Inspection, mapping and search crews drive to a site, carry their aircraft the last stretch and must be flying within minutes. They need a foldable industrial quadcopter drone that travels with its propellers fitted, lifts a stabilised camera or similar payload, and comes with a handheld ground station, carried separately. One person sets it up and changes its battery, outdoors and often in gloves. Light rain and dust are normal. Boards and plugs must be easy to reach for repair.

The maker is a small drone workshop that assembles by hand. Its untooled plastic parts can be no more than 165 mm wide, and any mould must simply open and shut, without moving side pieces.

| Subject | Target or limit |
|---|---|
| Volume | 150 a year |
| Payload | 2 kg, on four M3 screws at 45 × 36 mm |
| Payload supply | 12 V, 20 W, with data |
| Free height under the payload mount, standing | at least 250 mm |
| Battery voltage | 44.4 V nominal, to suit the crews' chargers |
| Flight time | 27 min at a mean draw of 960 W, with 15% of the charge left; state the time with full payload |
| Peak thrust | at least 1.7 times the loaded weight |
| Mass with battery, without payload | aim 6.2 kg, limit 8.5 kg |
| Folded, propellers fitted | within 650 × 500 × 500 mm |
| Open, over the turning blades | within 1.5 m each way |
| Touchdown with full payload | 1 m/s |
| Unfolding and battery change | without tools |
| Folding life | 1,000 cycles |
| Weather | light rain and dust |

## Design

**What the brief asks in forces**

I allow 7.1 kg for the aircraft and 2 kg for payload: 9.1 × 9.81 = 89 N. Two load cases size the structure: full thrust at the end of an arm, and a loaded touchdown at 1 m/s.

**1. Large, slow rotors**

Each rotor is 2 × (22 + 274) = 592 mm across. Ideal hover power is inversely proportional to diameter, so 457 mm rotors would need about 30% more. Rotors of 660 mm would overlap, because front and rear centres stand 643 mm apart. At 592 mm, 51 mm remains between the discs.

**2. Arms that fold past each other**

Plug-in arms would mean four loose pieces and four power connectors to mate in the field. If all four arms folded aft, the rear pods would end near y = 436 mm and the package would be over 660 mm long, past the limit. So the front arms fold aft and the rear arms forward, each through 125° about a vertical pin. The front motors then lie at x ±156 and the rear ones at ±211, with 142 mm between them lengthwise.

**3. Motors under the arms**

Rotors above the arms would sweep the place where the antennas need open sky. I hang the motors, and the pods carry two satellite antennas in front and two radio antennas behind.

**4. A lock that does not rely on the hinge pin**

The pin has 0.14 mm of clearance over 19.5 mm of bush. Left to the pin, a rotor 267 mm away could bob by 267 × 0.14 / 19.5 = 1.9 mm. So a 6061 sleeve with a 6 mm lead screws over the stub and pulls the arm's collar against the stub's end. Collar, sleeve and thread carry the thrust moment, 45 N × 0.229 m = 10.3 N m. A spring catch drops behind one of 20 teeth, so the sleeve locks every 0.3 mm of travel. A thumb releases it.

Disc springs keep a folded arm from swinging: 2 × 1,300 N × 3.8 mm × 0.14 friction = 1.4 N m, against an estimated 1.2 N m from the arm's weight, when the aircraft is carried on its side, and 0.1 N m from the bent leads. That margin is thin and the friction assumed, so the arm must be weighed and the hold tested; if it slips, the hinge needs stronger discs.

**5. Leads that survive the fold**

The leads run inside the arm on a 21.5 mm arc round the pin. Folding draws out 21.5 × 2.18 rad = 47 mm. On the open arm the braid round them reaches that far into the tube, and leaves 130 of a front tube's 177 mm for loose turns. Along the wall, at 62 mm a turn, two turns take up √(130² + 124²) − 130 = 50 mm, too close to 47. So the front leads have three, which take up 97 mm, but rub more and must be tested. A rear tube leaves 74 of its 121 mm, where two turns take up √(74² + 124²) − 74 = 70 mm. The braid, 7.5 mm thick, slides in a nylon guide of 9 mm bore, and a rubber bush in the stub keeps the pull off the plugs.

**6. A box frame**

An arm puts 45 N × 0.364 m = 16 N m into its root. On one plate, with screws 12 mm apart, that would be about 1,370 N on a screw. Two decks 70 mm apart turn it into 235 N in each deck. They are 1.52 mm 6061 sheet; bulkheads and trussed webs of 4.76 mm close the box. The 7075 stub's neck, 23.94 over 21 mm, sees 15,900 / 549 = 29 MPa.

**7. The battery inside the box**

Under the belly, a 60 mm pack would cut the payload's height to about 234 mm. Inside, it slides in from the tail on nylon rails. It holds 44.4 V × 12 Ah = 533 Wh. Its centre lies 41 mm behind the rotors' centre and the payload 40 mm ahead, so the two largely balance. A bolt behind an ear on the tray holds it; the button's 6.5 mm travel clears the 3.8 mm overlap.

**8. Legs and payload**

Fixed 25 mm carbon legs splay 24° from a 7075 beam. Its waist, 28 × 6.35 mm, yields at 188 mm³ × 503 MPa = 95 N m. With a lever of 122 mm from skid to web, that is about 775 N a skid. I estimate 490 N for a level landing at 1 m/s; on one skid alone it would be more.

The payload plate hangs on four rubber dampers. Two shoulder screws catch it after a 3.3 mm drop if the dampers tear.

**Rotor drive: need against supply**

| | Need | Available |
|---|---|---|
| Hover torque, loaded | 0.6 N m (estimate) | 0.8 N m rated |
| Peak torque | 1.3 N m | 20 A × 0.068 N m/A = 1.36 N m, before losses |
| Peak speed | 5,000 rpm | 140 × 44.4 = 6,200 rpm unloaded |
| Peak current, all four | 80 A, capped at 75 A | 85 A cells, 90 A fuse |

The peak torque's margin is under 5% before losses, so it isn't shown; if the thrust test falls short, the motors need a longer stator. The motors drive directly. Thrust passes through the shaft's collar into the lower bearing. Each blade pivots on a steel sleeve clamped between hub and strap, so its bolt is not bent.

**Making, at 150 aircraft a year**

- Nose, hood, side panels, tail, root covers, rails and guides: powder-printed PA12, without tools. The skins are 1.5 mm thick. The nose is 184 mm across the tabs for its root covers, so it must be printed with that side lengthwise, like the 261 mm side panels. The widest piece is then the hood, at 153 mm, within the 165 mm limit.
- Top cover: 200 mm wide, too wide for that route, so moulded in PC-ABS. All its features draw vertically.
- Decks, bulkheads, webs, beam and payload plate: laser-cut aluminium; threads are tapped into the edges of bulkheads and webs.
- Battery tray: laser-cut 5052, with three bends.
- Stubs, inserts, sleeves, leg sockets and motor parts: turned, then milled where needed.
- Pods, arm roots, skid tees, links and hubs: milled.
- Skid caps: moulded EPDM.
- Bought: battery, stators, magnets, bearings, blades, carbon tubes, speed controllers, flight controller, radio, receiver, camera, range finder, antennas and ground station.

**Wiring**

- Two heavy leads run from the battery plug to a distribution board on the upper deck.
- Two power wires, a signal pair and a coax go through each arm; in flight none runs outside.
- The payload has its own fused 12 V, 2 A regulator.

**Assembly**

1. Build motors, arms and propellers on the bench.
2. Fit rails, guides and payload plate to the lower deck, then bulkheads, webs, roots with stubs, and leg beam.
3. Close the box with the upper deck, which already carries its rails and latch bolt.
4. Slide on nose, side panels and root covers; tape the slit behind each front cover.
5. Fit legs and arms; set the hinge friction.
6. Varnish the distribution board with its plugs masked; screw boards on from above; fit hood, top cover and propellers.
7. Screw tail and tray to the pack and slide it in.

For service, six screws and the data socket's plug free the top cover; the hood then lifts off and every board on the upper deck is open. Those six use a dry nylon patch, because liquid thread-locker cracks PC-ABS. An arm comes off with its harness, without unsoldering.

**Check against the brief**

The tests of the leads, rain protection, current cap, touchdown and fold lock hold up the aircraft's release; the missed mass aim does not, since the estimate is inside the limit.

- Volume: met; only the top cover and skid caps need moulds.
- Payload mount and supply: met; M3 at 45 × 36 mm, 24 W, with Ethernet and a serial line. The 2 kg lift is to be flown.
- Free height: met, 294 mm under the safety screws' heads.
- Voltage: met, 44.4 V.
- Flight time: met by calculation; 960 W × 0.45 h = 432 Wh, which leaves 19%. With full payload, at about 25 A, the same energy lasts only 23 minutes.
- Thrust: 4 × 45 / 89 = 2.0. Under the current cap at least 180 × 75 / 80 = 169 N remain, 1.9 times the weight, and slightly less with the wires' weight; to be tested with both.
- Mass: the 6.2 kg aim is missed. I estimate 7.1 kg without wires, inside the limit but to be weighed. The aluminium frame is part of the excess. Will the buyer take 7.1 kg? Carbon would save less than 0.2 kg on the 0.4 kg of decks and webs, and would hold neither their press nuts nor their edge threads.
- Folded: met, about 555 × 450 × 443 mm with the blades laid along the arms.
- Open: met, about 1.30 × 1.24 m.
- Touchdown: not shown yet. The load on one skid must be worked out against the beam's 775 N, and the beam thickened if it is more; then to be tested by dropping, both level and onto one skid.
- Tools: met. Every spare pack comes with its own tray and tail, since moving them to another pack takes a hex key. Sleeves, latch and tail work by hand. Setting up in gloves, within minutes, is still to be tried; the sleeve catch's tip is only 2 mm wide and must grow if a gloved thumb misses it.
- Folding life: to be tested. Braid stiffness and lead friction are estimates, so the first arm gets 1,000 folds.
- Weather: to be tested. The hood's rear joint is sealed, the speed controllers are potted and the distribution board is to be varnished. The motors are open, so their bearings have rubber seals. The slots in the pod lids and six air notches in the top cover would let water in, the notches from the cover's shelves, so water-repellent mesh lies behind them all; it costs the speed controllers some cooling, so their temperature at full load must be measured, and the slots enlarged if they run too hot. Tape is to close the narrow slit that stays behind each front root cover; neither tape nor varnish is in the model yet.

The weak spot I accept is the short flight with full payload. Two others could bring the aircraft down. With a margin of less than 5 A between peak current and the cells' limit, the flight controller caps the motors' total current at 75 A, which takes some of the thrust above 1.7; the cap must hold in the thrust test before any flight. The fold lock's tightness under repeated thrust is unproven, so it must hold full thrust on a rig, over and over, before any flight; if it slackens, it needs a finer thread and more turns to close, then the same rig again, since the catch still lets a sleeve turn back by up to a tooth.

design.py (build123d, millimetres) builds the pieces and their assembly, and ends with product, the parts list, where each made piece names the folder of its shop programs. Its other words: bodies: what moves as one, the first standing still; joins: how the copies of a body hold; joints: a tree, each at 0 in the pose drawn; stops: copies that meet at the end of a range; springs: their two ends; cables: drawn only; order: each copy with the way it comes from, and how far; show: about six seconds of the product at work; beside: lies by the product; bends: pressed aside as the other moves; yearly: how many are made in a year; spec: the ratings, loads, sizes and flows of such a product; drives: what moves each axis; tools: tool points with their payload; balances: it walks, flies, swims or balances. Part 1 of 4:

FILE: design.py
"""Folding industrial quadcopter with its ground station. The nose points to -y; the arms are drawn folded."""
from functools import cache
from math import acos, atan2, cos, degrees, hypot, radians, sin, sqrt, tan

from build123d import *


UP = (Align.CENTER, Align.CENTER, Align.MIN)
DOWN = (Align.CENTER, Align.CENTER, Align.MAX)
SIDES = (1, -1)  # left, right

# ---- Fuselage skin
WALL, SEAM, DRAFT = 1.5, 0.3, 1.5
BELLY = 311
PARTING, TOP, CROWN, SPINE, REAR_SPINE, SHELF = 393, 405, 438, 422, 411, 397
NOSE_Y, NOSE_HALF, FLANK = -186, 34, 82
PLAN = [(NOSE_HALF, NOSE_Y), (FLANK, -110), (FLANK, 57), (100, 77), (73, 141), (51, 181)]
NOSE_SEAM = -119
TAIL_SEAM = 143  # where the battery's drawer parts from the shell
CHEVRON = [(76, NOSE_SEAM), (41, -68)]  # the nose's rear edge on top
CHIN_Y, CHIN_Z = -165, 331
HOOD_Z = 403
HOOD_FOOT, HOOD_HOOK_X, LEDGE = 2, 28, (3, 2)  # the hood's fixing
LAP_W, LAP_T, LAP_HALF, SEAL_AT, SEAL_T, SEAL_GAP = 5, 1.2, 66, (0.8, 3.8), 1, 0.7  # the hood's lap under the top cover
VENT_Y, VENT_LENGTH = -18, 84
NOTCH_Y, NOTCH_W, NOTCH_FOOT, CREASE_Z, CREASE_Y, SHELF_BEAD = (2, 18, 34), 6, 381, 358, (-108, 55), (-82, 54)
FLANGE_X = 67  # the side panels reach under the lower deck to here
CAMERA_Z, CAMERA_SCREWS = 363, (37, 27)
RANGER_Z, RANGER_Y, RANGER_SCREWS, RANGER_EAR = 320, -188, 62, 3
BUTTON_AT, DATA_Y = (28, 357), 88
COVER_SCREW_BACK, COVER_SCREW_SIDE, COVER_HALF_HEIGHT = 8, 18, 21.5

# ---- Frame
DECK_T, FLOOR, DECK_GAP = 1.52, 315, 70
LOWER_DECK = FLOOR - DECK_T
UPPER_DECK = FLOOR + DECK_GAP
DECK_TOP = UPPER_DECK + DECK_T
BULKHEAD_Y, BULKHEAD_T, BULKHEAD_HALF, BAR = (-103, 56), 4.76, 77, 4
DECK_EDGE, LOWER_FRONT, UPPER_FRONT, BAY_HALF = [(78, -110), (78, 60), (96, 78), (71.5, 136)], (46, -161), (33, -181), 49.5
RIM_X, BULKHEAD_SCREW_X, SPINE_SCREW_X, MID_POST_Y = 73, 53.5, 40, -30
WEB_X, WEB_POST, WEB_BRACE, WEB_ENDS = 57, 6, 3.5, (BULKHEAD_Y[0] + BULKHEAD_T / 2 + 0.2, BULKHEAD_Y[1] - BULKHEAD_T / 2 - 0.2)
WEB_POST_Y, WEB_BAR_Y = (WEB_ENDS[0] + WEB_POST / 2, -27, 27, WEB_ENDS[1] - WEB_POST / 2), (-75, -43)
LEG_POSTS, WEB_END_POSTS = ([(s * WEB_X, y) for s in SIDES for y in ys] for ys in (WEB_POST_Y[1:3], WEB_POST_Y[::3]))
WEB_BAR_SCREWS = [(s * WEB_X, y) for s in SIDES for y in WEB_BAR_Y]  # the left pair also holds the payload's regulator
NOSE_POSTS = [(s * 21, -155) for s in SIDES]
RIM_POSTS = [(s * RIM_X, MID_POST_Y) for s in SIDES]
BULKHEAD_SCREWS = [(s * BULKHEAD_SCREW_X, y) for y in BULKHEAD_Y for s in SIDES]
PANEL_SCREWS = [(s * RIM_X, y) for s in SIDES for y in (BULKHEAD_Y[0], MID_POST_Y, BULKHEAD_Y[1])]
PANEL_END_SCREWS = [(s * 66.5, 126) for s in SIDES]
TOP_SCREWS = [(s * x, y, z) for x, y, z in ((RIM_X, BULKHEAD_Y[0], 399.5), (RIM_X, MID_POST_Y, SHELF), (SPINE_SCREW_X, BULKHEAD_Y[1], TOP + 1)) for s in SIDES]
RAIL_X, RAIL_Y, RAIL_LENGTH, RAIL_W, RAIL_BED, RAIL_H, RAIL_PITCH = 43.4, -23.5, 150, 10, 4.5, 8, 124
RAIL_LIP, RAIL_LEAD, RAIL_SINK, NUT_HOLE = 2.5, (8, 1.7), 0.2, 4.2
RAIL_SCREWS = [(s * RAIL_X, RAIL_Y + e * RAIL_PITCH / 2) for s in SIDES for e in (-1, 1)]
GUIDE_Y, GUIDE_FLARE, GUIDE_RAMP, GUIDE_TOP = (BULKHEAD_Y[1] + BULKHEAD_T / 2 + 0.3, 126, TAIL_SEAM - 1), 6.5, 3.7, 379
MOUTH_SCREWS = [(s * RAIL_X, y) for s in SIDES for y in (68, 120)]
PAYLOAD_Y, PAYLOAD_PITCH, PAYLOAD_DAMPER_H = -68, (60, 52), 12
PAYLOAD_DAMPERS = [(s * PAYLOAD_PITCH[0] / 2, PAYLOAD_Y + e * PAYLOAD_PITCH[1] / 2) for s in SIDES for e in (-1, 1)]
GIMBAL_PITCH, SAFETY_PITCH, SAFETY_LENGTH, SAFETY_HOLE = (45, 36), 56, 16, 7.5
GIMBAL_SCREWS = [(s * GIMBAL_PITCH[0] / 2, PAYLOAD_Y + e * GIMBAL_PITCH[1] / 2) for s in SIDES for e in (-1, 1)]
SAFETY_SCREWS = [(0, PAYLOAD_Y + e * SAFETY_PITCH / 2) for e in (-1, 1)]
PAYLOAD_SOCKET = (66, -66)

# ---- Battery and latch
PACK, PACK_CHANNEL, PACK_NOSE, OVERTRAVEL = (94, 222, 59.8), (78, 1.8), 4, 0.6
TRAY_Z, TRAY_T, TRAY_R, TRAY_H, TRAY_NOSE = FLOOR + RAIL_BED, 0.91, 1, 52, 8
TRAY_FRONT = BULKHEAD_Y[0] + BULKHEAD_T / 2 + OVERTRAVEL
TRAY_HALF, PACK_Y, PACK_Z = PACK[0] / 2 + 0.2 + TRAY_T, TRAY_FRONT + 2.2, TRAY_Z + TRAY_T
TRAY_END, TRAY_SIDE_END, TRAY_BACK_W = PACK_Y + PACK[1] + TRAY_T, PACK_Y + PACK[1] - 2, 89
TRAY_WINDOWS, TRAY_WINDOW_Y, TRAY_WINDOW = (4, 54), 11, 46
TAIL_SCREW_X, TAIL_SCREW_Z, TAIL_POST, TAIL_SEAT = 37, (333, 363), (11, 8.2), 3
TAIL_FRONT = TAIL_SEAM + OVERTRAVEL
TAIL_SCREWS = [(s * TAIL_SCREW_X, z) for s in SIDES for z in TAIL_SCREW_Z]
POCKET_W, POCKET_DEPTH, POCKET_Z, POCKET_LIP, POCKET_BEAD = 61, 24, (335, 377), 362, 5
PLUG_Z, PLUG_PITCH, SOCKET_SCREWS = 352, 16, 40
PAD, PAD_X = (8, 14, 4), 42
LATCH_Y, LATCH_TRAVEL, LATCH_SPRING, LATCH_SPRING_Z = 126, 6.5, (2.5, 19.5), 406
STEM_X, STEM, SLIDER_T, PEG_X, PEG = -3, (6, 4.6, WALL + 0.4), 2, -11, (8, 4)
BOLT_ENDS, BOLT_W, BOLT_T, BOLT_RAMP, BOLT_SCREW_X, BOLT_SHOULDER = (-51, 23), 12, 2.66, 30, (-33, 16), 3
BOLT_Z = UPPER_DECK - BOLT_SHOULDER
EAR_END, EAR_LENGTH, EAR_TOP = LATCH_Y - BOLT_W / 2 - 0.05, 45, UPPER_DECK - 0.6

# ---- Avionics
BOARD, BOARD_R, BOARD_T, BOARD_Y, SPACER_H = (76, 106), 3, 1.6, -48, 4
BOARD_AHEAD = 3  # its outline lies this far ahead of its screws' middle, to carry the inlet
BOARD_Z = DECK_TOP + SPACER_H
BOARD_HOLES = [(s * 33.5, e * 24) for s in SIDES for e in (-1, 1)]
STACK, STACK_Y, STACK_DAMPER_H = 30.5, 8, 12  # the flight controller's standard 30.5 square
STACK_HOLES = [(s * STACK / 2, STACK_Y + e * STACK / 2) for s in SIDES for e in (-1, 1)]
OUTLETS = [(s * 30, e * 42, 90 + 90 * e) for e in (-1, 1) for s in SIDES]  # x, y and turn, for housing and pads alike
INLET_Y, INLET_PINS, OUTLET_PINS = -43, (10.9, 3.8), (5, 1.9)  # pitch and hole of XT90PW and XT30PW pins
INLET_LEGS, OUTLET_LEGS = (18.9, 1.5, 9.4), (11, 1, 5)  # their anchor legs: pitch, hole, and distance ahead of the pins
BOARD_PLUGS = {"controller": (-12, 45), "radio": (4, 45), "payload": (16, 45), "camera": (28, 32)}
RECEIVER, RADIO, CONTROLLER, PLUG_OUT = (48, 22, 13), (50, 48, 14), (38, 38, 9), 3
RECEIVER_Y, RADIO_Y, MODULE_EAR, FLANGE_T = -169, 38, 4, 2.5
REGULATOR, REGULATOR_X, REGULATOR_Y = (24, 24, 8), 52, sum(WEB_BAR_Y) / 2

# ---- Arms and folds. In an arm's frame x runs outward from the stub's end
ARM_Z, SWEEP = 360, 35
FOLD = 90 + SWEEP
COVER_FACE = {"front": (85, -169), "rear": (102, 118)}  # where the stub leaves its cover
STUB_OUT = {"front": 86, "rear": 133}
ROOT_BACK = {"front": 38, "rear": 24}  # from the cover's face to the root
ARM_LENGTH = {"front": 229, "rear": 173}
ROOT_LENGTH, ROOT_D, ROOT_POST, ROOT_SCREW_PITCH = 22, 29, 8, 12
NECK_D, NECK_BORE, STUB_D, STUB_BODY = 24, 21, 28, 74
STUB_SHOULDER, DOWEL, DOWEL_END, DOWEL_PLAY = (26, 3), (4, 14), 10.2, 0.07
THREAD_D, LEAD, RIDGE, THREAD_FROM, THREAD_TO = 31, 6, 2, -23, -6
SEAT_D, SEAT_DEPTH, THROAT_D, THROAT_DEPTH, WAIST_D = 22.1, 21, 19, 48, 14
SLOT_W, SLOT_DEPTH, FLAT_Z, FLAT_TO = 12, 41, 12, -28
PIN_X, PIN_Y, PIN_D = -38, 20, 5
CHEEK_T, CHEEK_SCREWS = 2.28, (-67, -55)
NOSE_D, NOSE_LENGTH, COLLAR, SPIGOT_D, SPIGOT_LENGTH = 22, 17, 4, 22.8, 35
LINK_IN, LINK_OUT, LINK_H, BOSS_D, BOSS_H, LINK_SCREWS = 9, 13, 10, 11, 17.5, (-12.6, -4.6)
BUSH_D, BUSH_LENGTH, BUSH_FLANGE, SHIM_T = 7, 7, 1, 0.2
SLEEVE_D, SLEEVE_LENGTH, SLEEVE_MOUTH, SLEEVE_THREAD, SLEEVE_BACK = 37, 36, -24, 16, 26
SLEEVE_PLAY, FLUTES, FLUTE_R, FLUTE_DEPTH, FLUTE_LENGTH, ORING_AT = 0.4, 10, 3.97, 1, 29, 32
TEETH, TOOTH_DEPTH, TOOTH_LENGTH, TOOTH_FLOOR, TOOTH_RAMP, TOOTH_R = 20, 1.6, 6, (-0.7, 1.05), 30, 0.8  # the ratchet at the sleeve's mouth
CATCH_T, CATCH_BEND, CATCH_R, CATCH_FROM, CATCH_KNEE, CATCH_LIP, CATCH_LEAD = 0.76, 25, 3.2, -72, -44, -21.5, 6
TUBE_D, TUBE_BORE = 25, 23
CABLE_BUSH_T, BUSH_SQUEEZE, BUNDLE_D, BRAID_D = 4, 0.8, 6.8, 7.5
WIRE_Y, WIRE_BORE, WIRE_SEAT, WIRE_SEAT_LEAD = -1.5, 9, 12, 0.5  # the leads' way lies off the axis, clear of the link screws' tips
SPOUT_D, SPOUT_END, SPOUT_FLANGE, SPOUT_PLAY, SPOUT_LIPS = 11, PIN_X + 3, (14.5, 1.5), 0.2, (0.7, 1.1)  # the lead guide
KEY, KEY_AT, DOG, DOG_X = (2, 4), 5.3, (2.5, 1.25), -50  # a pin in the insert and a dog-point screw in the pod clock the tube

# ---- Motor pod, about the crossing of arm and motor axes
POD_D, POD_WALL, POD_BOTTOM, POD_FLOOR, LID_T, POD_TOP = 72, 1.5, -17, 2.5, 1.9, 18
POD_RIM = POD_TOP - LID_T
POD_NECK, POD_NECK_W, POD_COLLAR, POD_COLLAR_D, TUBE_END = 54, 34, 75, 29, 44
POD_EAR, POD_CLAMP_Z, POD_CLAMP_X, EAR_W, SLIT = -22, -17.5, (-69.5, -60.5), 11, 1.2
LID_SCREWS = [(32.5, 0), (-48, 13), (-48, -13)]
MOTOR_PCD, MOTOR_PILOT, ESC_SCREWS, PHASE_X = 32, 18, 52, 27
MOTOR_SCREWS = [(s * MOTOR_PCD / sqrt(8), e * MOTOR_PCD / sqrt(8)) for s in SIDES for e in (-1, 1)]

# ---- Motor, downward from the pod's underside
MOTOR_D, BASE_T, BASE_PAD, HUB_D, HUB_END = 70, 5, 5.5, 24, -19
BEARING_D, BEARING_RACE, BEARING_BORE = (16, 19), (10.6, 12.9), (8, 10)  # a 688 above; a 6800 below, which takes the thrust
BEARING_Z, BEARING_W, SHAFT_D = (-7, -19), 5, 8
STATOR_D, STATOR_Z, STATOR_H, SLOTS, POLES, AIR_GAP, MAGNET_T = 62, -17, 8, 24, 28, 0.4, 2
RING_BORE = STATOR_D + 2 * (AIR_GAP + MAGNET_T)
RING_Z, RING_H, BELL_Z, BELL_T, BELL_BOSS = -20, 14, -24, 1.5, 3.5
PILOT_D, PILOT_END, PRELOAD_GAP = 11, -28.5, 0.5
HUB_PCD, HUB_Z, HUB_T, PIVOT = 20, -34, 4, 22
ROOT_T, WASHER_T, WAVE_T, STRAP_T, LUG_D = 5, 1, 0.7, 2.28, 18
PIVOT_D, PIVOT_SEAT, PIVOT_BOLT_HOLE, FORK = 7, 1.2, 4.1, ROOT_T + 2 * WASHER_T + WAVE_T
BLADE_Z = HUB_Z - WASHER_T - ROOT_T / 2
STRAP_Z = HUB_Z - FORK - STRAP_T
# span, leading edge, chord, pitch angle, thickness, droop
BLADE = [(7, 7, 14, 0, 4, 0), (22, 8, 19, 4, 4, 0), (40, 9, 35, 12, 3.8, 0), (62, 9, 47, 15, 3.4, 0), (95, 8, 47, 13, 2.8, 0),
         (140, 7, 41, 11, 2.2, -1), (190, 5, 32, 9, 1.6, -2), (230, 2, 24, 8, 1.2, -3), (255, -2, 18, 7, 1, -5), (274, -19, 2, 7, 0.5, -7)]
BLADE_ANGLE = {"front left": (-15.5, -10.5), "front right": (-17.5, -12.5), "rear left": (3, 6), "rear right": (3, 6)}  # outer and inner blade, swung away from the fuselage

# ---- Landing gear. In a leg's frame z runs up the leg from the skid's axis
TRACK, SKID_D, SKID_LENGTH, CAP_D, SPLAY = 358, 20, 356, 28, 24
SKID_Z = CAP_D / 2
BEAM_T, BEAM_HALF = 6.35, 65
BEAM_Z = LOWER_DECK - BEAM_T
LEG_TOP = (BEAM_Z - SKID_Z) / cos(radians(SPLAY))
LEG_X = TRACK / 2 - LEG_TOP * sin(radians(SPLAY))
LEG_FOOT, LEG_LENGTH, SOCKET_MOUTH = 13, 240, 212
SOCKET_D, SOCKET_HEAD_D, SOCKET_EAR, SOCKET_SCREW_PITCH = 29, 44.45, 22, (22, 24)
TEE_D, TEE_LENGTH, TEE_H, TEE_HUB, TEE_EAR = 24, 48, 35, 12, 21
CLAMP_X = 17.5

# ---- Ground station, in its own frame: x across, z up its face, y into it
STATION_AT, STATION_YAW, STATION_LEAN = (564, 162), 40, 33
STATION = [(122, 6), (142, 0), (162, 0), (194, 22), (193, 192), (166, 213), (146, 214), (125, 208)]
STATION_SPLIT, STATION_DEPTH, STATION_WALL = 12, 36, 2
GLASS, DISPLAY, SCREEN_Z, STICK_AT, ANTENNA_X = (288, 190), (260, 162), 107, (170, 145), 138


# ======== Shared sketches and bodies
def both_sides(half):
    """A closed outline from its left half."""
    return [*half, *[(-x, y) for x, y in reversed(half)]]


def outline(points, inset=0.0, radius=0.0):
    with BuildSketch() as sketch:
        area = sum(a[0] * b[1] - b[0] * a[1] for a, b in zip(points, [*points[1:], points[0]]))
        Polygon(*(points if area > 0 else points[::-1]), align=None)
        if inset:
            offset(amount=-inset, kind=Kind.INTERSECTION)
        if radius:
            fillet(sketch.vertices(), radius)
    return sketch.sketch


def prism(points, bottom, top, inset=0.0, radius=0.0):
    with BuildPart() as part:
        extrude(outline(points, inset, radius).moved(Pos(0, 0, bottom)), top - bottom, dir=(0, 0, 1))
    return part.part


def drafted(points, bottom, top, inset=0.0, draft=DRAFT):
    """A prism that narrows upward."""
    with BuildPart() as part:
        loft([outline(points, inset + (z - bottom) * tan(radians(draft))).moved(Pos(0, 0, z)) for z in (bottom, top)], ruled=True)
    return part.part


def facet(a, b, c, inside, inset=0.0):
    """The plane through three corners, facing away from a point inside."""
    normal = (Vector(b) - Vector(a)).cross(Vector(c) - Vector(a)).normalized()
    normal = -normal if normal.dot(Vector(inside) - Vector(a)) > 0 else normal
    return Plane(Vector(a) - normal * inset, z_dir=normal)


def faceted(blank, facets, inside, inset=0.0, mirrored=True):
    """A blank with flat facets cut off it, on both sides."""
    with BuildPart() as part:
        add(blank)
        for corners in facets:
            for side in SIDES if mirrored else (1,):
                plane = facet(*[(side * x, y, z) for x, y, z in corners], inside, inset)
                split(bisect_by=plane, keep=Keep.BOTTOM)
    return part.part


def revolved(profile):
    """A body of revolution about z from (radius, z) corners."""
    with BuildPart() as part:
        revolve(Plane.XZ * outline(profile), Axis.Z)
    return part.part


def drill(at, way, d, depth, point=True):
    """A drilled hole's room: full diameter to depth, then the drill's point."""
    tip = d / 2 / tan(radians(59)) if point else 0
    return Plane(at, z_dir=way) * revolved([(0, 0), (d / 2, 0), (d / 2, depth), (0, depth + tip)])


PITCH = {2: 0.4, 2.5: 0.45, 3: 0.5, 4: 0.7}
CORE = {2: 1.6, 2.5: 2.05, 3: 2.5, 4: 3.3}


def tapped(at, way, d, depth):
    """A blind thread's room, with its core hole three pitches deeper."""
    core, end = CORE[d] / 2, depth + 3 * PITCH[d]
    return Plane(at, z_dir=way) * revolved([(0, 0), (d / 2, 0), (d / 2, depth), (core, depth), (core, end), (0, end + core / tan(radians(59)))])


def stub_frame(end, side):
    heading = -SWEEP if end == "front" else SWEEP
    x, y = COVER_FACE[end]
    return Pos(side * x, y, ARM_Z) * Rot(0, 0, heading if side > 0 else 180 - heading) * Pos(STUB_OUT[end], 0, 0)


def face_frame(end, side=1):
    return stub_frame(end, side) * Pos(-STUB_OUT[end], 0, 0)


# ======== Fuselage skin
@cache
def hull(inset=0.0):
    """The body below the top deck."""
    chin = [(0, NOSE_Y, CHIN_Z), (10, NOSE_Y, CHIN_Z), (0, CHIN_Y, BELLY)]
    return faceted(prism(both_sides(PLAN), BELLY + inset, TOP - inset, inset), [chin], (0, 0, ARM_Z), inset, False)


@cache
def nose_body(inset=0.0):
    """The nose with its plinth and crown; the room inside is open to the rear."""
    brow = [(NOSE_HALF, NOSE_Y, TOP), (0, NOSE_Y, TOP), (0, -161, CROWN)]
    cheek = [(*PLAN[0], TOP), (*PLAN[1], TOP), (20, -161, CROWN)]
    blank = prism(both_sides([PLAN[0], PLAN[1], (FLANK, -40)]), TOP - 4, CROWN - inset, inset)
    inside = (0, -130, TOP)
    ledge = [(64, -124, 413), (43, -158, 417), (36, -100, 420)]
    haunch = [(*CHEVRON[0], TOP), (*CHEVRON[1], TOP), (64, -124, 413)]
    flank = [(31, -149, CROWN), (29, -99, CROWN), (42, -149, 417)]
    quarter = [(29, -99, CROWN), (20, -84, CROWN), (40, -92, 418)]
    nape = [(0, -84, CROWN), (20, -84, CROWN), (0, -70, SPINE)]
    plinth = faceted(blank, [brow, cheek, ledge, haunch], inside, inset)
    crown = faceted(blank, [brow, cheek, flank, quarter, nape], inside, inset)
    scoop = faceted(prism([(22 - inset, -150), (60, -150), (60, -90), (22 - inset, -90)], 419 - inset, 445),
                    [[(22, -128, CROWN), (22, -112, CROWN), (35, -120, 419)], [(22, -128, CROWN), (31, -141, CROWN), (35, -137, 419)],
                     [(22, -112, CROWN), (31, -101, CROWN), (35, -103, 419)]], (45, -120, 435), -inset, False)
    dent = faceted(prism([(-30, -190), (30, -190), (30, -150), (-30, -150)], 408, 432 + inset),
                   [[(0, -181, 411), (10, -181, 411), (0, -162, 432)], [(21, -181, 411), (10, -163, 430), (14, -169, 432)]], (0, -180, 428), -inset)
    with BuildPart() as part:
        add([hull(inset), plinth, crown, spine(inset)])
        add([scoop, mirror(scoop, Plane.YZ, mode=Mode.PRIVATE), dent], mode=Mode.SUBTRACT)
    return part.part


@cache
def spine(inset=0.0):
    """The ridge along the top: high over the flight controller, low over the latch."""
    inside = (0, 0, TOP)
    high = faceted(prism(both_sides([(45, -90), (45, 70)]), TOP - 4, SPINE - inset),
                   [[(41, -68, TOP), (31, 59, TOP), (34, -77, SPINE)], [(0, 39, SPINE), (20, 39, SPINE), (0, 54, REAR_SPINE)]], inside, inset)
    low = faceted(prism(both_sides([(45, 30), (45, 175)]), TOP - 4, REAR_SPINE - inset),
                  [[(31, 59, TOP), (29, 163, TOP), (28, 54, REAR_SPINE)], [(0, 161, REAR_SPINE), (20, 161, REAR_SPINE), (0, 166, TOP)]], inside, inset)
    with BuildPart() as part:
        add([high, low])
    return part.part


@cache
def back_body(inset=0.0):
    """The body behind the nose, with the spine, the sloping shoulders and the sunk shelves."""
    shoulder = faceted(prism([(50, -125), (90, -125), (90, -50), (50, -50)], SHELF - 2, TOP + 5),
                       [[(55, -100, TOP), (55, -50, TOP), (FLANK, -100, SHELF + 1)]], (80, -80, TOP + 4), -inset, False)
    shelf = faceted(prism([(40, -110), (105, -110), (105, 90), (40, 90)], SHELF - inset, TOP + 5),
                    [[(57, -56, TOP), (50, 21, TOP), (60, -56, SHELF)], [(57, -56, TOP), (FLANK, -91, TOP), (60, -55, SHELF)],
                     [(50, 21, TOP), (*PLAN[3], TOP), (51, 20, SHELF)]], (75, -10, TOP), -inset, False)
    with BuildPart() as part:
        add([prism(both_sides(PLAN), BELLY + inset, PARTING, inset), drafted(both_sides(PLAN), PARTING, TOP - inset, inset), spine(inset)])
        for cut in (shoulder, shelf):
            add([cut, mirror(cut, Plane.YZ, mode=Mode.PRIVATE)], mode=Mode.SUBTRACT)
    return part.part


def nose_zone():
    """What belongs to the nose: all before its seam, and on top up to the chevron."""
    with BuildPart() as part:
        add(prism(both_sides([(110, -220), (110, NOSE_SEAM)]), 280, 450))
        add(prism(both_sides([(CHEVRON[0][0], -200), *CHEVRON]), PARTING, 450))
    return part.part


def cover_screws(end, side):
    return [face_frame(end, side) * Pos(-COVER_SCREW_BACK, s * COVER_SCREW_SIDE, COVER_HALF_HEIGHT) for s in SIDES]


@cache
def cover_tabs(end):
    """Two tabs on the left wall that reach under the root cover's top and take its screws."""
    with BuildPart() as part:
        with BuildSketch(Plane(face_frame(end)).offset(COVER_HALF_HEIGHT - WALL)):
            with Locations(*[(-COVER_SCREW_BACK - 20, s * COVER_SCREW_SIDE) for s in SIDES]):
                SlotCenterToCenter(40, 6.5)
        extrude(amount=-4.5)
        add(hull(WALL / 2), mode=Mode.SUBTRACT)
        with Locations(*cover_screws(end, 1)):
            Cylinder(0.85, 12, mode=Mode.SUBTRACT)
    return part.part


@cache
def nose_shell():
    with BuildPart() as part:
        add(nose_body())
        with Locations((0, RANGER_Y + 14, RANGER_Z)):  # pad and two posts for the range finder
            Box(40, 28, 2 * (RANGER_Z - BELLY))
        add([drill((s * RANGER_SCREWS / 2, RANGER_Y - RANGER_EAR, RANGER_Z), (0, 1, 0), 8, 26, False) for s in SIDES])
        add(nose_body(WALL), mode=Mode.SUBTRACT)
        add(nose_zone(), mode=Mode.INTERSECT)
    return part.part


def hood_fixing():
    """The left hook, which slides under the nose's ledge, and the left foot, which the rim screw clamps"""
    (x, y, _), toe, under = TOP_SCREWS[0], NOSE_Y + WALL + 0.3, HOOD_Z - LEDGE[1] - 0.3
    with BuildPart() as part:
        with Locations((x - 11, y - 4, DECK_TOP)):
            Box(4, 8, 30, align=UP)
        with Locations((HOOD_HOOK_X, toe + LEDGE[0] + 1.25, under - 2.5)):
            Box(6, 2.5, 20, align=UP)
        add(nose_body(WALL / 2), mode=Mode.INTERSECT)
        with Locations((HOOD_HOOK_X, toe + LEDGE[0] / 2, under)):
            Box(6, LEDGE[0], 2.5, align=DOWN)
        add(prism([(x - 13, y - 8), (x - 9, y - 8), (x + 4, y - 4), (x + 4, y + 4), (x - 13, y + 4)], DECK_TOP, DECK_TOP + HOOD_FOOT))
        with Locations((x, y, DECK_TOP)):
            Cylinder(1.8, HOOD_FOOT, align=UP, mode=Mode.SUBTRACT)
    return part.part


def under_seam(start, end):
    """A strip along the hood's rear edge, measured aft from it."""
    zone = both_sides([(CHEVRON[0][0], -200), *CHEVRON])
    with BuildPart() as part:
        add(prism(zone, PARTING + 2, CROWN, -end))
        add(prism(zone, PARTING + 2, CROWN, -start), mode=Mode.SUBTRACT)
        add(prism(both_sides([(LAP_HALF, NOSE_SEAM), (LAP_HALF, 0)]), PARTING, CROWN), mode=Mode.INTERSECT)
    return part.part


def hood_lap():
    """Reaches under the top cover and carries the seal, so that no rain falls through the seam onto the boards"""
    with BuildPart() as root:
        add(under_seam(-WALL, 0))
        add(nose_body(WALL / 3), mode=Mode.INTERSECT)
    with BuildPart() as part:
        add(under_seam(-WALL, LAP_W))
        add(back_body(WALL + SEAL_GAP), mode=Mode.INTERSECT)
        add(root.part)
        add(back_body(WALL + SEAL_GAP + LAP_T), mode=Mode.SUBTRACT)
    return part.part


def make_hood_seal():
    """Foam tape on the hood's lap, at its free thickness"""
    with BuildPart() as part:
        add(under_seam(*SEAL_AT))
        add(back_body(WALL + SEAL_GAP - SEAL_T), mode=Mode.INTERSECT)
        add(back_body(WALL + SEAL_GAP), mode=Mode.SUBTRACT)
    return part.part


def make_hood():
    """Comes off after the top cover and lays all boards and plugs open."""
    with BuildPart() as part:
        add(nose_shell())
        split(bisect_by=Plane.XY.offset(HOOD_Z), keep=Keep.TOP)
        with BuildSketch(Plane.XY.offset(CROWN)):  # raised hatch
            with Locations((0, -124)):
                RectangleRounded(19, 48, 3)
        extrude(amount=2.5, taper=15)
        with Locations((0, -122, CROWN + 2.5)):
            Box(1.5, 26, 1.6, mode=Mode.SUBTRACT)
        add([hood_lap(), hood_fixing(), mirror(hood_fixing(), Plane.YZ, mode=Mode.PRIVATE)])
    return part.part


def nose_rim():
    """A ledge for the hood's hooks, which runs on along both flanks and stiffens them"""
    front, beside = NOSE_Y + WALL + LEDGE[0], HOOD_HOOK_X + 3.7
    with BuildPart() as part:
        add(prism(both_sides(PLAN), HOOD_Z - LEDGE[1], HOOD_Z, WALL / 2))
        add(prism(both_sides([(beside, front), (beside, front + 8.5), (70, NOSE_SEAM), (110, NOSE_SEAM), (110, 200)]), PARTING, TOP), mode=Mode.SUBTRACT)
    return part.part


def make_nose():
    with BuildPart() as part:
        add(nose_shell())
        split(bisect_by=Plane.XY.offset(HOOD_Z), keep=Keep.BOTTOM)
        add(nose_rim())
        with BuildSketch(Plane.XY.offset(LOWER_DECK)):  # pads under the deck
            with Locations(*NOSE_POSTS):
                Circle(5)
        extrude(amount=-WALL)
        with Locations(*[(x, y, BELLY) for x, y in NOSE_POSTS]):
            Cylinder(1.7, 6, mode=Mode.SUBTRACT)
        with Locations(*[(s * 70, -150, ARM_Z) for s in SIDES]):  # notches for the stubs, open to the rear
            Box(45, 70, NECK_D + 12, mode=Mode.SUBTRACT)
        with Locations(*[(s * 45, -129, BELLY) for s in SIDES]):  # the floor clears the arm roots' screws
            Box(20, 40, 2 * WALL + 0.2, mode=Mode.SUBTRACT)
        add([cover_tabs("front"), mirror(cover_tabs("front"), Plane.YZ, mode=Mode.PRIVATE)])
        front = Plane.XZ.offset(-NOSE_Y)
        with BuildSketch(front.offset(-1)):  # bosses behind the camera
            with Locations((0, CAMERA_Z)), GridLocations(*CAMERA_SCREWS, 2, 2):
                Circle(3)
        extrude(amount=-4.5)
        with BuildSketch(front):
            with Locations((0, CAMERA_Z)):
                RectangleRounded(23, 23, 2)
                with GridLocations(*CAMERA_SCREWS, 2, 2):
                    Circle(0.85)
        extrude(amount=-8, mode=Mode.SUBTRACT)
        with BuildSketch(Plane.XZ.offset(-RANGER_Y)):
            with Locations((0, RANGER_Z)):
                RectangleRounded(36, 13, 2)
        extrude(amount=-20, mode=Mode.SUBTRACT)
        add([drill((s * RANGER_SCREWS / 2, RANGER_Y - RANGER_EAR, RANGER_Z), (0, 1, 0), 1.7, 6, False) for s in SIDES], mode=Mode.SUBTRACT)
    return part.part


def latch_panel_line():
    """The groove round the latch's panel."""
    with BuildPart() as part:
        with BuildSketch(Plane.XY.offset(REAR_SPINE)):
            with Locations((0, 137)):
                RectangleRounded(41, 42, 6)
                RectangleRounded(39, 40, 5, mode=Mode.SUBTRACT)
        extrude(amount=-0.5)
    return part.part


WING_PANEL = [(45, 44), (52, 42), (81, 71), (59, 131), (43, 131)]


def top_room():
    """The hollow under the top cover."""
    with BuildPart() as part:
        add(back_body(WALL))
        add([drafted([(side * x, y) for x, y in WING_PANEL], TOP - 2, TOP, 0.5, 20) for side in SIDES])
    return part.part


def make_top_cover():
    """Moulded: the one skin too wide for the powder bed. Its open-and-shut tool has no slides."""
    with BuildPart() as part:
        add(back_body())
        add([drafted([(side * x, y) for x, y in WING_PANEL], TOP, TOP + WALL, 0, 35) for side in SIDES])
        add(top_room(), mode=Mode.SUBTRACT)
        add(drafted(both_sides([CHEVRON[1], CHEVRON[0], (110, NOSE_SEAM), (110, 200)]), PARTING, SPINE + 1, SEAM, 0.6), mode=Mode.INTERSECT)
        split(bisect_by=Plane.XZ.offset(SEAM - TAIL_SEAM), keep=Keep.TOP)
        for x, y, z in TOP_SCREWS:  # posts down to the upper deck, the front ones onto the hood's feet
            foot = DECK_TOP + (HOOD_FOOT if y == BULKHEAD_Y[0] else 0)
            with Locations((x, y, foot)):
                Cone(3.2, 3.4, z - foot, align=UP)
                Cone(1.6, 1.8, z - foot, align=UP, mode=Mode.SUBTRACT)
            with Locations((x, y, z)):
                Cylinder(3, 5, align=UP, mode=Mode.SUBTRACT)
        with BuildSketch(Plane.XY.offset(SPINE)):  # vent panel
            with Locations((0, VENT_Y)):
                RectangleRounded(36, VENT_LENGTH + 10, 5)
        extrude(amount=-0.5, mode=Mode.SUBTRACT)
        with BuildSketch(Plane.XY.offset(SPINE)):
            with Locations((0, VENT_Y)), GridLocations(9, 1, 3, 1):
                SlotOverall(VENT_LENGTH, 3, rotation=90)
        extrude(amount=-3, mode=Mode.SUBTRACT)
        with BuildSketch(Plane.XY.offset(SHELF)):  # beads along the shelves' edges
            with Locations(*[(s * (FLANK - 1), sum(SHELF_BEAD) / 2) for s in SIDES]):
                Rectangle(1.5, SHELF_BEAD[1] - SHELF_BEAD[0])
        extrude(amount=1)
        with BuildSketch(Plane.XY.offset(PARTING)):  # air notches in the shelves
            with Locations(*[(s * FLANK, y) for s in SIDES for y in NOTCH_Y]):
                Rectangle(9, NOTCH_W)
        extrude(amount=TOP - PARTING, taper=-DRAFT, mode=Mode.SUBTRACT)
        add(latch_panel_line(), mode=Mode.SUBTRACT)
        with Locations((0, DATA_Y, REAR_SPINE)):
            Cylinder(6.2, 6, mode=Mode.SUBTRACT)
        with Locations((STEM_X + LATCH_TRAVEL / 2, LATCH_Y, REAR_SPINE)):  # the latch's slot, whose ends stop it
            Box(STEM[0] + LATCH_TRAVEL, STEM[1] + 0.6, 6, mode=Mode.SUBTRACT)
        with BuildSketch(Plane.XY.offset(REAR_SPINE - WALL)):  # the lug that the latch's spring bears on
            with Locations((LATCH_SPRING[1] + 0.7, LATCH_Y)):
                Rectangle(1.5, 7)
        extrude(amount=-6.5, taper=0.6)
    return part.part


def panel_ribs():
    """One rib bears on the upper deck's edge, another stiffens the panel's rear end"""
    with BuildPart() as part:
        add(prism(both_sides(PLAN), UPPER_DECK, DECK_TOP, WALL / 2))
        add(prism(both_sides([UPPER_FRONT, *DECK_EDGE]), UPPER_DECK, DECK_TOP, -0.4), mode=Mode.SUBTRACT)
        with Locations((0, TAIL_SEAM, BELLY)):
            Box(200, 4, PARTING - BELLY, align=UP)
        add(hull(WALL / 2), mode=Mode.INTERSECT)
    return part.part


@cache
def make_left_panel():
    front, rear, end_x = NOSE_SEAM + SEAM, TAIL_SEAM - SEAM, PANEL_END_SCREWS[0][0] - 5
    lip = [(FLANK - WALL - SEAM - 1.2, -92), (FLANK - WALL - SEAM, -92), (FLANK - WALL - SEAM, -38), (FLANK - WALL - SEAM - 1.2, -38)]
    with BuildPart() as part:
        add(hull())
        add(hull(WALL), mode=Mode.SUBTRACT)
        add(panel_ribs())
        add(prism([(FLANGE_X, front), (110, front), (110, rear), (end_x, rear), (end_x, 120), (FLANGE_X, 112)], 300, PARTING), mode=Mode.INTERSECT)
        add(prism(lip, PARTING - 2, PARTING + 2))  # lip inside the top cover
        with Locations((FLANK - 2, -65, PARTING - 1.5)):
            Box(2, 54, 2)
        for x, y in (*PANEL_SCREWS[:3], PANEL_END_SCREWS[0]):
            with Locations((x, y, LOWER_DECK)):
                Cylinder(4.5, WALL, align=DOWN)
                Cylinder(1.7, 3, align=DOWN, mode=Mode.SUBTRACT)
        with Locations(face_frame("rear") * Pos(-20, 0, 0) * Rot(0, 90, 0)):  # the rear stub passes here
            Cylinder(THREAD_D / 2 + 0.4, 30, mode=Mode.SUBTRACT)
        with Locations(face_frame("rear") * Pos(-50, 0, BELLY - ARM_Z)):  # the flange clears the arm root's screws
            Box(52, 9, 2 * WALL + 0.2, mode=Mode.SUBTRACT)
        add(cover_tabs("rear"))
        with Locations(*[(FLANK, y, NOTCH_FOOT) for y in NOTCH_Y]):  # the air notches run on down the flank
            Box(1.2, NOTCH_W, PARTING - NOTCH_FOOT, align=UP, mode=Mode.SUBTRACT)
        with Locations((FLANK, sum(CREASE_Y) / 2, CREASE_Z)):  # the line along the flank
            Box(0.8, CREASE_Y[1] - CREASE_Y[0], 0.8, mode=Mode.SUBTRACT)
    return part.part


def make_button_panel():
    """The left panel, which carries the arming button."""
    with BuildPart() as part:
        add(make_left_panel())
        add(drill((FLANK + 1, *BUTTON_AT), (-1, 0, 0), 16.4, 4, False), mode=Mode.SUBTRACT)
        with BuildSketch(Plane.XY.offset(BELLY)):  # the flange clears the payload's socket as the panel slides on
            with Locations(Pos(*PAYLOAD_SOCKET) * Rot(0, 0, SWEEP) * Pos(-10, 0)):
                SlotCenterToCenter(20, 14)
        extrude(amount=WALL, mode=Mode.SUBTRACT)
    return part.part


def make_right_panel():
    with BuildPart() as part:
        add(mirror(make_left_panel(), Plane.YZ, mode=Mode.PRIVATE))
    return part.part


WHIP_AT = face_frame("front") * Pos(-27, -19, -28)


@cache
def root_cover(end):
    """The tapered block round a left stub, ending against the wall."""
    face, depth = Plane(face_frame(end)), 46
    half, (near, far) = {"front": (24, (-26, 38)), "rear": (25, (-31, 31))}[end]
    across = Plane(face.origin, x_dir=face.y_dir, z_dir=face.x_dir)
    bodies = []
    for inset in (0, WALL):
        with BuildPart() as body:
            top = COVER_HALF_HEIGHT
            loft([across.offset(-inset) * outline([(-half, -top), (half, -top), (half, top), (-half, top)], inset),
                  across.offset(-depth) * outline([(near, -32), (far, -32), (far, top), (near, top)], inset)], ruled=True)
            if not inset:
                chamfer([e for e in body.edges() if across.to_local_coords(e.center()).Z > -depth + 1], 1)
        bodies.append(body.part)
    with BuildPart() as part:
        add(bodies[0])
        add([bodies[1], hull(-0.2)], mode=Mode.SUBTRACT)
        with Locations(across):
            Cylinder(THREAD_D / 2 + 0.4, 6, mode=Mode.SUBTRACT)
        with Locations(*cover_screws(end, 1)):
            Cylinder(1.25, 5, mode=Mode.SUBTRACT)
    return part.part


def make_front_left_cover():
    with BuildPart() as part:
        add(root_cover("front"))
        with Locations(WHIP_AT):  # seat of the whip antenna
            Cylinder(3.5, 7, align=UP)
            Cylinder(2.1, 7, align=UP, mode=Mode.SUBTRACT)
    return part.part


def make_front_right_cover():
    with BuildPart() as part:
        add(mirror(root_cover("front"), Plane.YZ, mode=Mode.PRIVATE))
    return part.part


def make_rear_left_cover():
    return root_cover("rear")


def make_rear_right_cover():
    with BuildPart() as part:
        add(mirror(root_cover("rear"), Plane.YZ, mode=Mode.PRIVATE))
    return part.part


def tail_frame():
    """Four hollow posts that reach the pack, and two webs that tie them to the tail's floor and roof"""
    (low, high), end = TAIL_SCREW_Z, PLAN[-1][1]
    with BuildPart() as part:
        add([drill((x, TRAY_END, z), (0, 1, 0), TAIL_POST[0], end - TRAY_END, False) for x, z in TAIL_SCREWS])
        with Locations(*[(s * TAIL_SCREW_X, (TRAY_END + end) / 2, low) for s in SIDES]):
            Box(WALL, end - TRAY_END, high - low, align=UP)
        with Locations(*[(s * TAIL_SCREW_X, (TAIL_FRONT + end) / 2, BELLY) for s in SIDES]):
            Box(WALL, end - TAIL_FRONT, TOP - BELLY, align=UP)
        with Locations((0, end - POCKET_DEPTH / 2, POCKET_Z[0] - WALL)):
            Box(POCKET_W + 2 * WALL, POCKET_DEPTH + 2 * WALL, POCKET_Z[1] - POCKET_Z[0] + 2 * WALL, align=UP)
        add(back_body(WALL / 2), mode=Mode.INTERSECT)
    return part.part


def make_tail():
    """Screwed to the pack's case, it closes the bay and is the battery's handle."""
    (low, high), end = POCKET_Z, PLAN[-1][1]
    with BuildPart() as part:
        add(back_body())
        add(back_body(WALL), mode=Mode.SUBTRACT)
        add(prism(both_sides([(110, TAIL_FRONT), (110, 200)]), 300, 450), mode=Mode.INTERSECT)
        add(latch_panel_line(), mode=Mode.SUBTRACT)
        add(tail_frame())
        with BuildSketch(Plane.YZ):  # finger pocket, with a beaded lip to pull on
            add(outline([(end - POCKET_DEPTH, low), (end, low), (end, POCKET_LIP), (end - WALL, POCKET_LIP), (end - WALL, high), (end - POCKET_DEPTH, high)]))
            with Locations((end - POCKET_BEAD / 2 - 0.3, POCKET_LIP)):
                Circle(POCKET_BEAD / 2, mode=Mode.SUBTRACT)
        extrude(amount=POCKET_W / 2, both=True, mode=Mode.SUBTRACT)
        for x, z in TAIL_SCREWS:
            add([drill((x, TRAY_END, z), (0, 1, 0), 4.5, 60, False), drill((x, TRAY_END + TAIL_SEAT, z), (0, 1, 0), TAIL_POST[1], 60, False)], mode=Mode.SUBTRACT)
    return part.part


TRAY_WINDOW_Z, TRAY_FLOOR_WINDOW, TRAY_BACK_WINDOW = (10, 44), 70, 56


def tray_windows(width):
    with BuildSketch() as sketch:
        with Locations((0, TRAY_WINDOW_Y)), GridLocations(1, TRAY_WINDOWS[1], 1, TRAY_WINDOWS[0]):
            RectangleRounded(width, TRAY_WINDOW, 8)
    return sketch.sketch


def tray_back_holes():
    """Across the rear wall, and up it from the tray's underside."""
    low, high = TRAY_WINDOW_Z
    with BuildSketch() as sketch:
        with Locations((0, (low + high) / 2)):
            RectangleRounded(TRAY_BACK_WINDOW, high - low, 8)
        with Locations(*[(x, z - TRAY_Z) for x, z in TAIL_SCREWS]):
            Circle(2.4)
    return sketch.sketch


def make_battery_tray():
    """The pack's runner and latch plate; the tail's screws clamp its rear wall to the pack"""
    half, middle, top, back, (low, high) = TRAY_HALF - TRAY_T / 2, TRAY_Z + TRAY_T / 2, TRAY_Z + TRAY_H, TRAY_END - TRAY_T / 2, TRAY_WINDOW_Z
    with BuildPart() as part:
        with BuildSketch(Plane.XZ.offset(-TRAY_SIDE_END)):
            with BuildLine():
                FilletPolyline((-half, top), (-half, middle), (half, middle), (half, top), radius=TRAY_R + TRAY_T / 2)
            trace(line_width=TRAY_T)
        extrude(amount=TRAY_SIDE_END - TRAY_FRONT)
        with BuildSketch(Plane.YZ):
            with BuildLine():
                FilletPolyline((TRAY_SIDE_END - 1, middle), (back, middle), (back, top), radius=TRAY_R + TRAY_T / 2)
            trace(line_width=TRAY_T)
        extrude(amount=TRAY_BACK_W / 2, both=True)
        with Locations((-half, EAR_END - EAR_LENGTH / 2, top)):  # the ear that the latch bolt holds
            Box(TRAY_T, EAR_LENGTH, EAR_TOP - top, align=UP)
        extrude(Plane.YZ * outline([(TRAY_FRONT, top), (TRAY_FRONT, top - TRAY_NOSE), (TRAY_FRONT + TRAY_NOSE, top)]), TRAY_HALF, both=True, mode=Mode.SUBTRACT)
        extrude(Pos(0, 0, TRAY_Z) * tray_windows(TRAY_FLOOR_WINDOW), TRAY_T, mode=Mode.SUBTRACT)
        extrude(Pos(0, 0, TRAY_Z + (low + high) / 2) * Rot(0, 90, 0) * tray_windows(high - low), TRAY_HALF, both=True, mode=Mode.SUBTRACT)
        extrude(Pos(0, back, TRAY_Z) * (Plane.XZ * tray_back_holes()), TRAY_T, both=True, mode=Mode.SUBTRACT)
    return part.part


def make_press_nut():
    """An M3 self-clinching nut, pressed into a sheet that lies below z = 0."""
    return revolved([(1.5, -0.9), (NUT_HOLE / 2, -0.9), (NUT_HOLE / 2, 0), (3.15, 0), (3.15, 1.5), (1.5, 1.5)])

def make_latch_button():
    with BuildPart() as part:
        with BuildSketch():
            RectangleRounded(18, 9, 2.5)
        extrude(amount=4.5, taper=12)
        with Locations((STEM_X, 0)):
            Box(*STEM, align=DOWN)
        add(drill((STEM_X, 0, -STEM[2]), (0, 0, 1), 1.7, 5.2, False), mode=Mode.SUBTRACT)
    return part.part


def make_latch_slider():
    """Screwed to the button, under the top cover; its peg dips into the bolt"""
    top, (seat, lug) = -STEM[2], LATCH_SPRING
    with BuildPart() as part:
        with Locations((PEG_X, 0, top)):
            Box(*PEG, REAR_SPINE + top - BOLT_Z, align=DOWN)
        for down, size in ((0, PEG), (2.8, (1.5, 2))):  # its point finds the bolt as the cover goes on
            with BuildSketch(Plane.XY.offset(BOLT_Z - REAR_SPINE - down)):
                with Locations((PEG_X, 0)):
                    Rectangle(*size)
        loft(ruled=True)
        add(prism([(-25, -8), (18, -8), (18, -4), (seat, -4), (seat, 4), (18, 4), (18, 8), (-25, 8)], top - SLIDER_T, top))
        with Locations((seat - 1.25, 0, top)):
            Box(2.5, 8, 6, align=DOWN)
        add(drill((seat, 0, LATCH_SPRING_Z - REAR_SPINE), (1, 0, 0), 3, lug - seat - LATCH_TRAVEL - 0.8, False))
        with Locations((STEM_X, 0)):
            Cylinder(1.25, 12, mode=Mode.SUBTRACT)
    return part.part


def make_latch_bolt():
    """Slides under the upper deck. Its tip stands behind the tray's ear, which pushes it aside by the ramp on the way in"""
    (tip, end), half = BOLT_ENDS, BOLT_W / 2
    with BuildPart() as part:
        with BuildSketch():
            add(outline([(tip, -half), (end, -half), (end, half), (tip + (BOLT_W - 2) * tan(radians(BOLT_RAMP)), half), (tip, 2 - half)], radius=0.8))
            with Locations(*[(x - LATCH_TRAVEL / 2, 0) for x in BOLT_SCREW_X]):
                SlotCenterToCenter(LATCH_TRAVEL + 1, 5.3, mode=Mode.SUBTRACT)
            with Locations((PEG_X, 0)):
                Rectangle(PEG[0] + 0.6, PEG[1] + 0.6, mode=Mode.SUBTRACT)
        extrude(amount=BOLT_T)
    return part.part


def make_vent_mesh():
    """Sheds rain under the top cover's slots"""
    return slab(29, VENT_LENGTH + 8, 0, -0.2, VENT_Y)


def make_notch_mesh():
    """Folded into the corner under a shelf, it sheds rain at the air notches"""
    side, top = FLANK - WALL - 0.1, SHELF - WALL
    corner = [(side - 6, top), (side, top), (side, PARTING), (side - 0.2, PARTING), (side - 0.2, top - 0.2), (side - 6, top - 0.2)]
    with BuildPart() as part:
        extrude(Plane.XZ * outline(corner), 22, both=True)
    return part.part


def make_latch_spring():
    return ring(4.5, 3.5, LATCH_SPRING[1] - LATCH_SPRING[0])


def ring(outer, bore, height, bottom=0.0):
    with BuildPart() as part:
        with BuildSketch(Plane.XY.offset(bottom)):
            Circle(outer / 2)
            Circle(bore / 2, mode=Mode.SUBTRACT)
        extrude(amount=height)
    return part.part


# ======== Frame
def root_frame(end, side):
    """At the middle of an arm root."""
    return face_frame(end, side) * Pos(-ROOT_BACK[end] - ROOT_LENGTH / 2, 0, 0)


ARMS = [("front", 1), ("front", -1), ("rear", 1), ("rear", -1)]
ROOT_SCREWS = [tuple((root_frame(*arm) * Pos(e * ROOT_SCREW_PITCH / 2, 0, 0)).position)[:2] for arm in ARMS for e in (-1, 1)]
BOARD_SCREWS = [(x, BOARD_Y + y) for x, y in BOARD_HOLES]
MODULE_SCREWS = [(s * (size[0] / 2 + MODULE_EAR), y) for size, y in ((RECEIVER, RECEIVER_Y), (RADIO, RADIO_Y)) for s in SIDES]
BOLT_SCREWS = [(x, LATCH_Y) for x in BOLT_SCREW_X]
LOWER_HOLES = [*BULKHEAD_SCREWS, *PANEL_SCREWS, *LEG_POSTS, *WEB_END_POSTS, *NOSE_POSTS, *PAYLOAD_DAMPERS]
UPPER_HOLES = [*BULKHEAD_SCREWS, *[s[:2] for s in TOP_SCREWS], *LEG_POSTS, *WEB_END_POSTS, *WEB_BAR_SCREWS, *NOSE_POSTS]


def deck(front, windows, holes, nuts):
    with BuildPart() as part:
        with BuildSketch():
            add(outline(both_sides([front, *DECK_EDGE]), radius=4))
            for x, y, width, length in windows:
                with Locations(*{(x, y), (-x, y)}):
                    RectangleRounded(width, length, 4, mode=Mode.SUBTRACT)
            with Locations(*holes):
                Circle(1.7, mode=Mode.SUBTRACT)
            with Locations(*nuts):
                Circle(NUT_HOLE / 2, mode=Mode.SUBTRACT)
            with Locations(*ROOT_SCREWS):
                Circle(2.25, mode=Mode.SUBTRACT)
        extrude(amount=DECK_T)
    return part.part


LOWER_WINDOWS = [(0, PAYLOAD_Y, 30, 30), (0, -132, 46, 26)]
UPPER_WINDOWS = [(0, -131, 62, 36), (55, 82, 16, 18), (69, -68, 10, 44), (69, 6, 10, 36), (0, 93, 64, 38), (0, -48, 50, 76)]


def make_lower_deck():
    with BuildPart() as part:
        add(deck(LOWER_FRONT, LOWER_WINDOWS, LOWER_HOLES, RAIL_SCREWS + MOUTH_SCREWS + PANEL_END_SCREWS))
        with Locations(PAYLOAD_SOCKET):
            Cylinder(4.1, 3 * DECK_T, mode=Mode.SUBTRACT)
        with Locations(*SAFETY_SCREWS):
            Cylinder(2.1, 3 * DECK_T, mode=Mode.SUBTRACT)
    return part.part


def make_upper_deck():
    with BuildPart() as part:
        add(deck(UPPER_FRONT, UPPER_WINDOWS, UPPER_HOLES, BOARD_SCREWS + MODULE_SCREWS + RAIL_SCREWS))
        with BuildSketch():
            with Locations(*BOLT_SCREWS):
                Circle(2)
            with Locations((PEG_X + LATCH_TRAVEL / 2, LATCH_Y)):
                RectangleRounded(PEG[0] + LATCH_TRAVEL + 4, PEG[1] + 3, 2)
        extrude(amount=DECK_T, mode=Mode.SUBTRACT)
    return part.part


def bulkhead(front):
    """Lies in x and y with its foot on y = 0. The rear one is a frame round the battery; the front one carries its socket."""
    plug = PLUG_Z - FLOOR
    with BuildPart() as part:
        with BuildSketch():
            with Locations((0, DECK_GAP / 2)):
                RectangleRounded(2 * BULKHEAD_HALF, DECK_GAP, 1)
                with GridLocations(2 * 63.5, 1, 2, 1):
                    RectangleRounded(19, DECK_GAP - 28, 4, mode=Mode.SUBTRACT)
                if front:
                    for low, high in ((BAR, plug - 11), (plug + 11, DECK_GAP - BAR)):
                        with Locations((0, (low + high - DECK_GAP) / 2)), GridLocations(50, 1, 2, 1):
                            RectangleRounded(46, high - low, 4, mode=Mode.SUBTRACT)
                    with Locations((0, plug - DECK_GAP / 2)), GridLocations(2 * 31, 1, 2, 1):
                        RectangleRounded(11, 14, 4, mode=Mode.SUBTRACT)
                else:
                    RectangleRounded(2 * BAY_HALF, DECK_GAP - 2 * BAR, 0.8, mode=Mode.SUBTRACT)
            if front:
                with Locations((0, plug)):
                    SlotOverall(SHROUD[0] + 0.4, SHROUD[1] + 0.4, mode=Mode.SUBTRACT)
                    with GridLocations(SOCKET_SCREWS, 1, 2, 1):
                        Circle(1.5, mode=Mode.SUBTRACT)
        extrude(amount=BULKHEAD_T / 2, both=True)
        for x, y, way, through in bulkhead_taps(front):
            add(drill((x, y, 0), (0, way, 0), 3, BAR + 0.5, False) if through else tapped((x, y, 0), (0, way, 0), 3, 8), mode=Mode.SUBTRACT)
    return part.part


def bulkhead_taps(front):
    """x, y, direction, and whether it runs through the bar."""
    taps = [(BULKHEAD_SCREW_X, 0, 1, False), (RIM_X, 0, 1, False), (BULKHEAD_SCREW_X, DECK_GAP, -1, False)]
    taps.append((RIM_X, DECK_GAP, -1, False) if front else (SPINE_SCREW_X, DECK_GAP, -1, True))
    return [(s * x, *rest) for x, *rest in taps for s in SIDES]


def make_front_bulkhead():
    return bulkhead(True)


def make_rear_bulkhead():
    return bulkhead(False)


def web_outline():
    """A truss: two bars, four posts, and a brace across each long bay."""
    edges = [(a + WEB_POST / 2, b - WEB_POST / 2) for a, b in zip(WEB_POST_Y, WEB_POST_Y[1:])]
    low, high = BAR, DECK_GAP - BAR
    with BuildSketch() as windows:
        for k, (a, b) in enumerate(edges):
            add(outline([(a, low), (b, low), (b, high), (a, high)]))
            if k < 2:
                with Locations(((a + b) / 2, DECK_GAP / 2)):
                    Rectangle(hypot(b - a, high - low), WEB_BRACE, rotation=(2 * k - 1) * degrees(atan2(high - low, b - a)), mode=Mode.SUBTRACT)
        fillet(windows.vertices(), 1.5)
    with BuildSketch() as sketch:
        with Locations((sum(WEB_ENDS) / 2, DECK_GAP / 2)):
            RectangleRounded(WEB_ENDS[1] - WEB_ENDS[0], DECK_GAP, 0.5)
        add(windows.sketch, mode=Mode.SUBTRACT)
    return sketch.sketch


WEB_TAP = 9
WEB_TAPS = [(x, y, way, False) for x in WEB_POST_Y for y, way in ((0, 1), (DECK_GAP, -1))] + [(x, DECK_GAP, -1, True) for x in WEB_BAR_Y]


def make_side_web():
    """Closes decks and bulkheads to a box, and carries the legs' load into it. Lies like a bulkhead, with x running aft."""
    with BuildPart() as part:
        extrude(web_outline(), BULKHEAD_T / 2, both=True)
        for x, y, way, through in WEB_TAPS:
            add(drill((x, y, 0), (0, way, 0), 3, BAR + 0.5, False) if through else tapped((x, y, 0), (0, way, 0), 3, WEB_TAP), mode=Mode.SUBTRACT)
    return part.part


def make_battery_rail():
    """Two carry the tray and two hold the pack down; bed and lip lead in at both ends."""
    side, end, (lead, ease) = RAIL_W / 2, RAIL_LENGTH / 2, RAIL_LEAD
    with BuildPart() as part:
        extrude(Plane.YZ.offset(-side) * outline(both_sides([(end, 0), (end, RAIL_BED - ease), (end - lead, RAIL_BED)])), RAIL_W + RAIL_LIP, dir=(1, 0, 0))
        add(prism([(y, x) for x, y in both_sides([(end, side + RAIL_LIP), (end, side + ease), (end - lead, side)])], 0, RAIL_H))
        with Locations((0, 0, RAIL_BED)), GridLocations(1, RAIL_PITCH, 1, 2):
            CounterSinkHole(1.7, 3.36 + RAIL_SINK, counter_sink_angle=90)
    return part.part


@cache
def make_left_guide():
    """Leads the tray from the bay's mouth over the bulkhead's sill; its wall keeps the rear arm's wires off the tray."""
    (front, knee, mouth), inner, side = GUIDE_Y, RAIL_X - RAIL_W / 2, RAIL_X + RAIL_W / 2
    wall = [(side, front), (side, knee), (side + GUIDE_FLARE, mouth)]
    behind = [(x + WALL, y) for x, y in reversed(wall)]
    with BuildPart() as part:
        extrude(Plane.YZ.offset(inner) * outline([(front, FLOOR), (mouth, FLOOR), (mouth, TRAY_Z - GUIDE_RAMP), (knee, TRAY_Z), (front, TRAY_Z)]), 2 * RAIL_W, dir=(1, 0, 0))
        add(prism([(inner, front), (inner, mouth), *behind], FLOOR, TRAY_Z), mode=Mode.INTERSECT)
        add(prism(wall + behind, FLOOR, GUIDE_TOP))
        with Locations(*[(x, y, TRAY_Z) for x, y in MOUTH_SCREWS[:2]]):
            CounterSinkHole(1.7, 3.36 + RAIL_SINK, RAIL_BED, counter_sink_angle=90)
    return part.part


def make_right_guide():
    with BuildPart() as part:
        add(mirror(make_left_guide(), Plane.YZ, mode=Mode.PRIVATE))
    return part.part


def root_outline():
    with BuildSketch() as sketch:
        Circle(ROOT_D / 2)
        with Locations((0, FLOOR + DECK_GAP / 2 - ARM_Z)):
            Rectangle(ROOT_POST, DECK_GAP)
        fillet([v for v in sketch.vertices() if 10 < abs(v.Y) < ROOT_D / 2], 6.5)
    return sketch.sketch


def make_arm_root():
    """Stands between the decks; z runs along the stub, y is up."""
    with BuildPart() as part:
        extrude(root_outline(), ROOT_LENGTH / 2, both=True)
        Cylinder(NECK_D / 2, ROOT_LENGTH, mode=Mode.SUBTRACT)
        chamfer([e for e in part.edges().filter_by(GeomType.CIRCLE) if abs(e.radius - NECK_D / 2) < 0.01], 0.3)
        for e in (-1, 1):
            add(drill((0, UPPER_DECK - ARM_Z, e * ROOT_SCREW_PITCH / 2), (0, -1, 0), 4, 15, False), mode=Mode.SUBTRACT)
            add(tapped((0, FLOOR - ARM_Z, e * ROOT_SCREW_PITCH / 2), (0, 1, 0), 4, 10), mode=Mode.SUBTRACT)
        add(drill((0, UPPER_DECK - ARM_Z, 0), (0, -1, 0), DOWEL[0] - 0.02, 15, False), mode=Mode.SUBTRACT)
    return part.part


SOCKET_TAPS = [(s * SOCKET_SCREW_PITCH[0] / 2, e * SOCKET_SCREW_PITCH[1] / 2) for s in SIDES for e in (-1, 1)]
BEAM_SCREWS = [(side * LEG_X + x, y) for side in SIDES for x, y in SOCKET_TAPS]


def beam_outline():
    return outline(both_sides([(22, -14), (50, -32), (BEAM_HALF, -32), (BEAM_HALF, 32), (50, 32), (22, 14)]), radius=7)


def make_leg_beam():
    """Ties the two leg sockets together under the lower deck; its waist bears 95 N m, and a loaded landing at 1 m/s on freely sliding skids asks 60."""
    with BuildPart() as part:
        extrude(beam_outline(), BEAM_T)
        with BuildSketch():
            with GridLocations(2 * LEG_X, 1, 2, 1):
                Circle(10)
            with Locations(*LEG_POSTS, *BEAM_SCREWS):
                Circle(1.7)
        extrude(amount=BEAM_T, mode=Mode.SUBTRACT)
        with Locations(*[(x, y, BEAM_T) for x, y in BEAM_SCREWS]):
            CounterSinkHole(1.7, 3.4, counter_sink_angle=90)
    return part.part
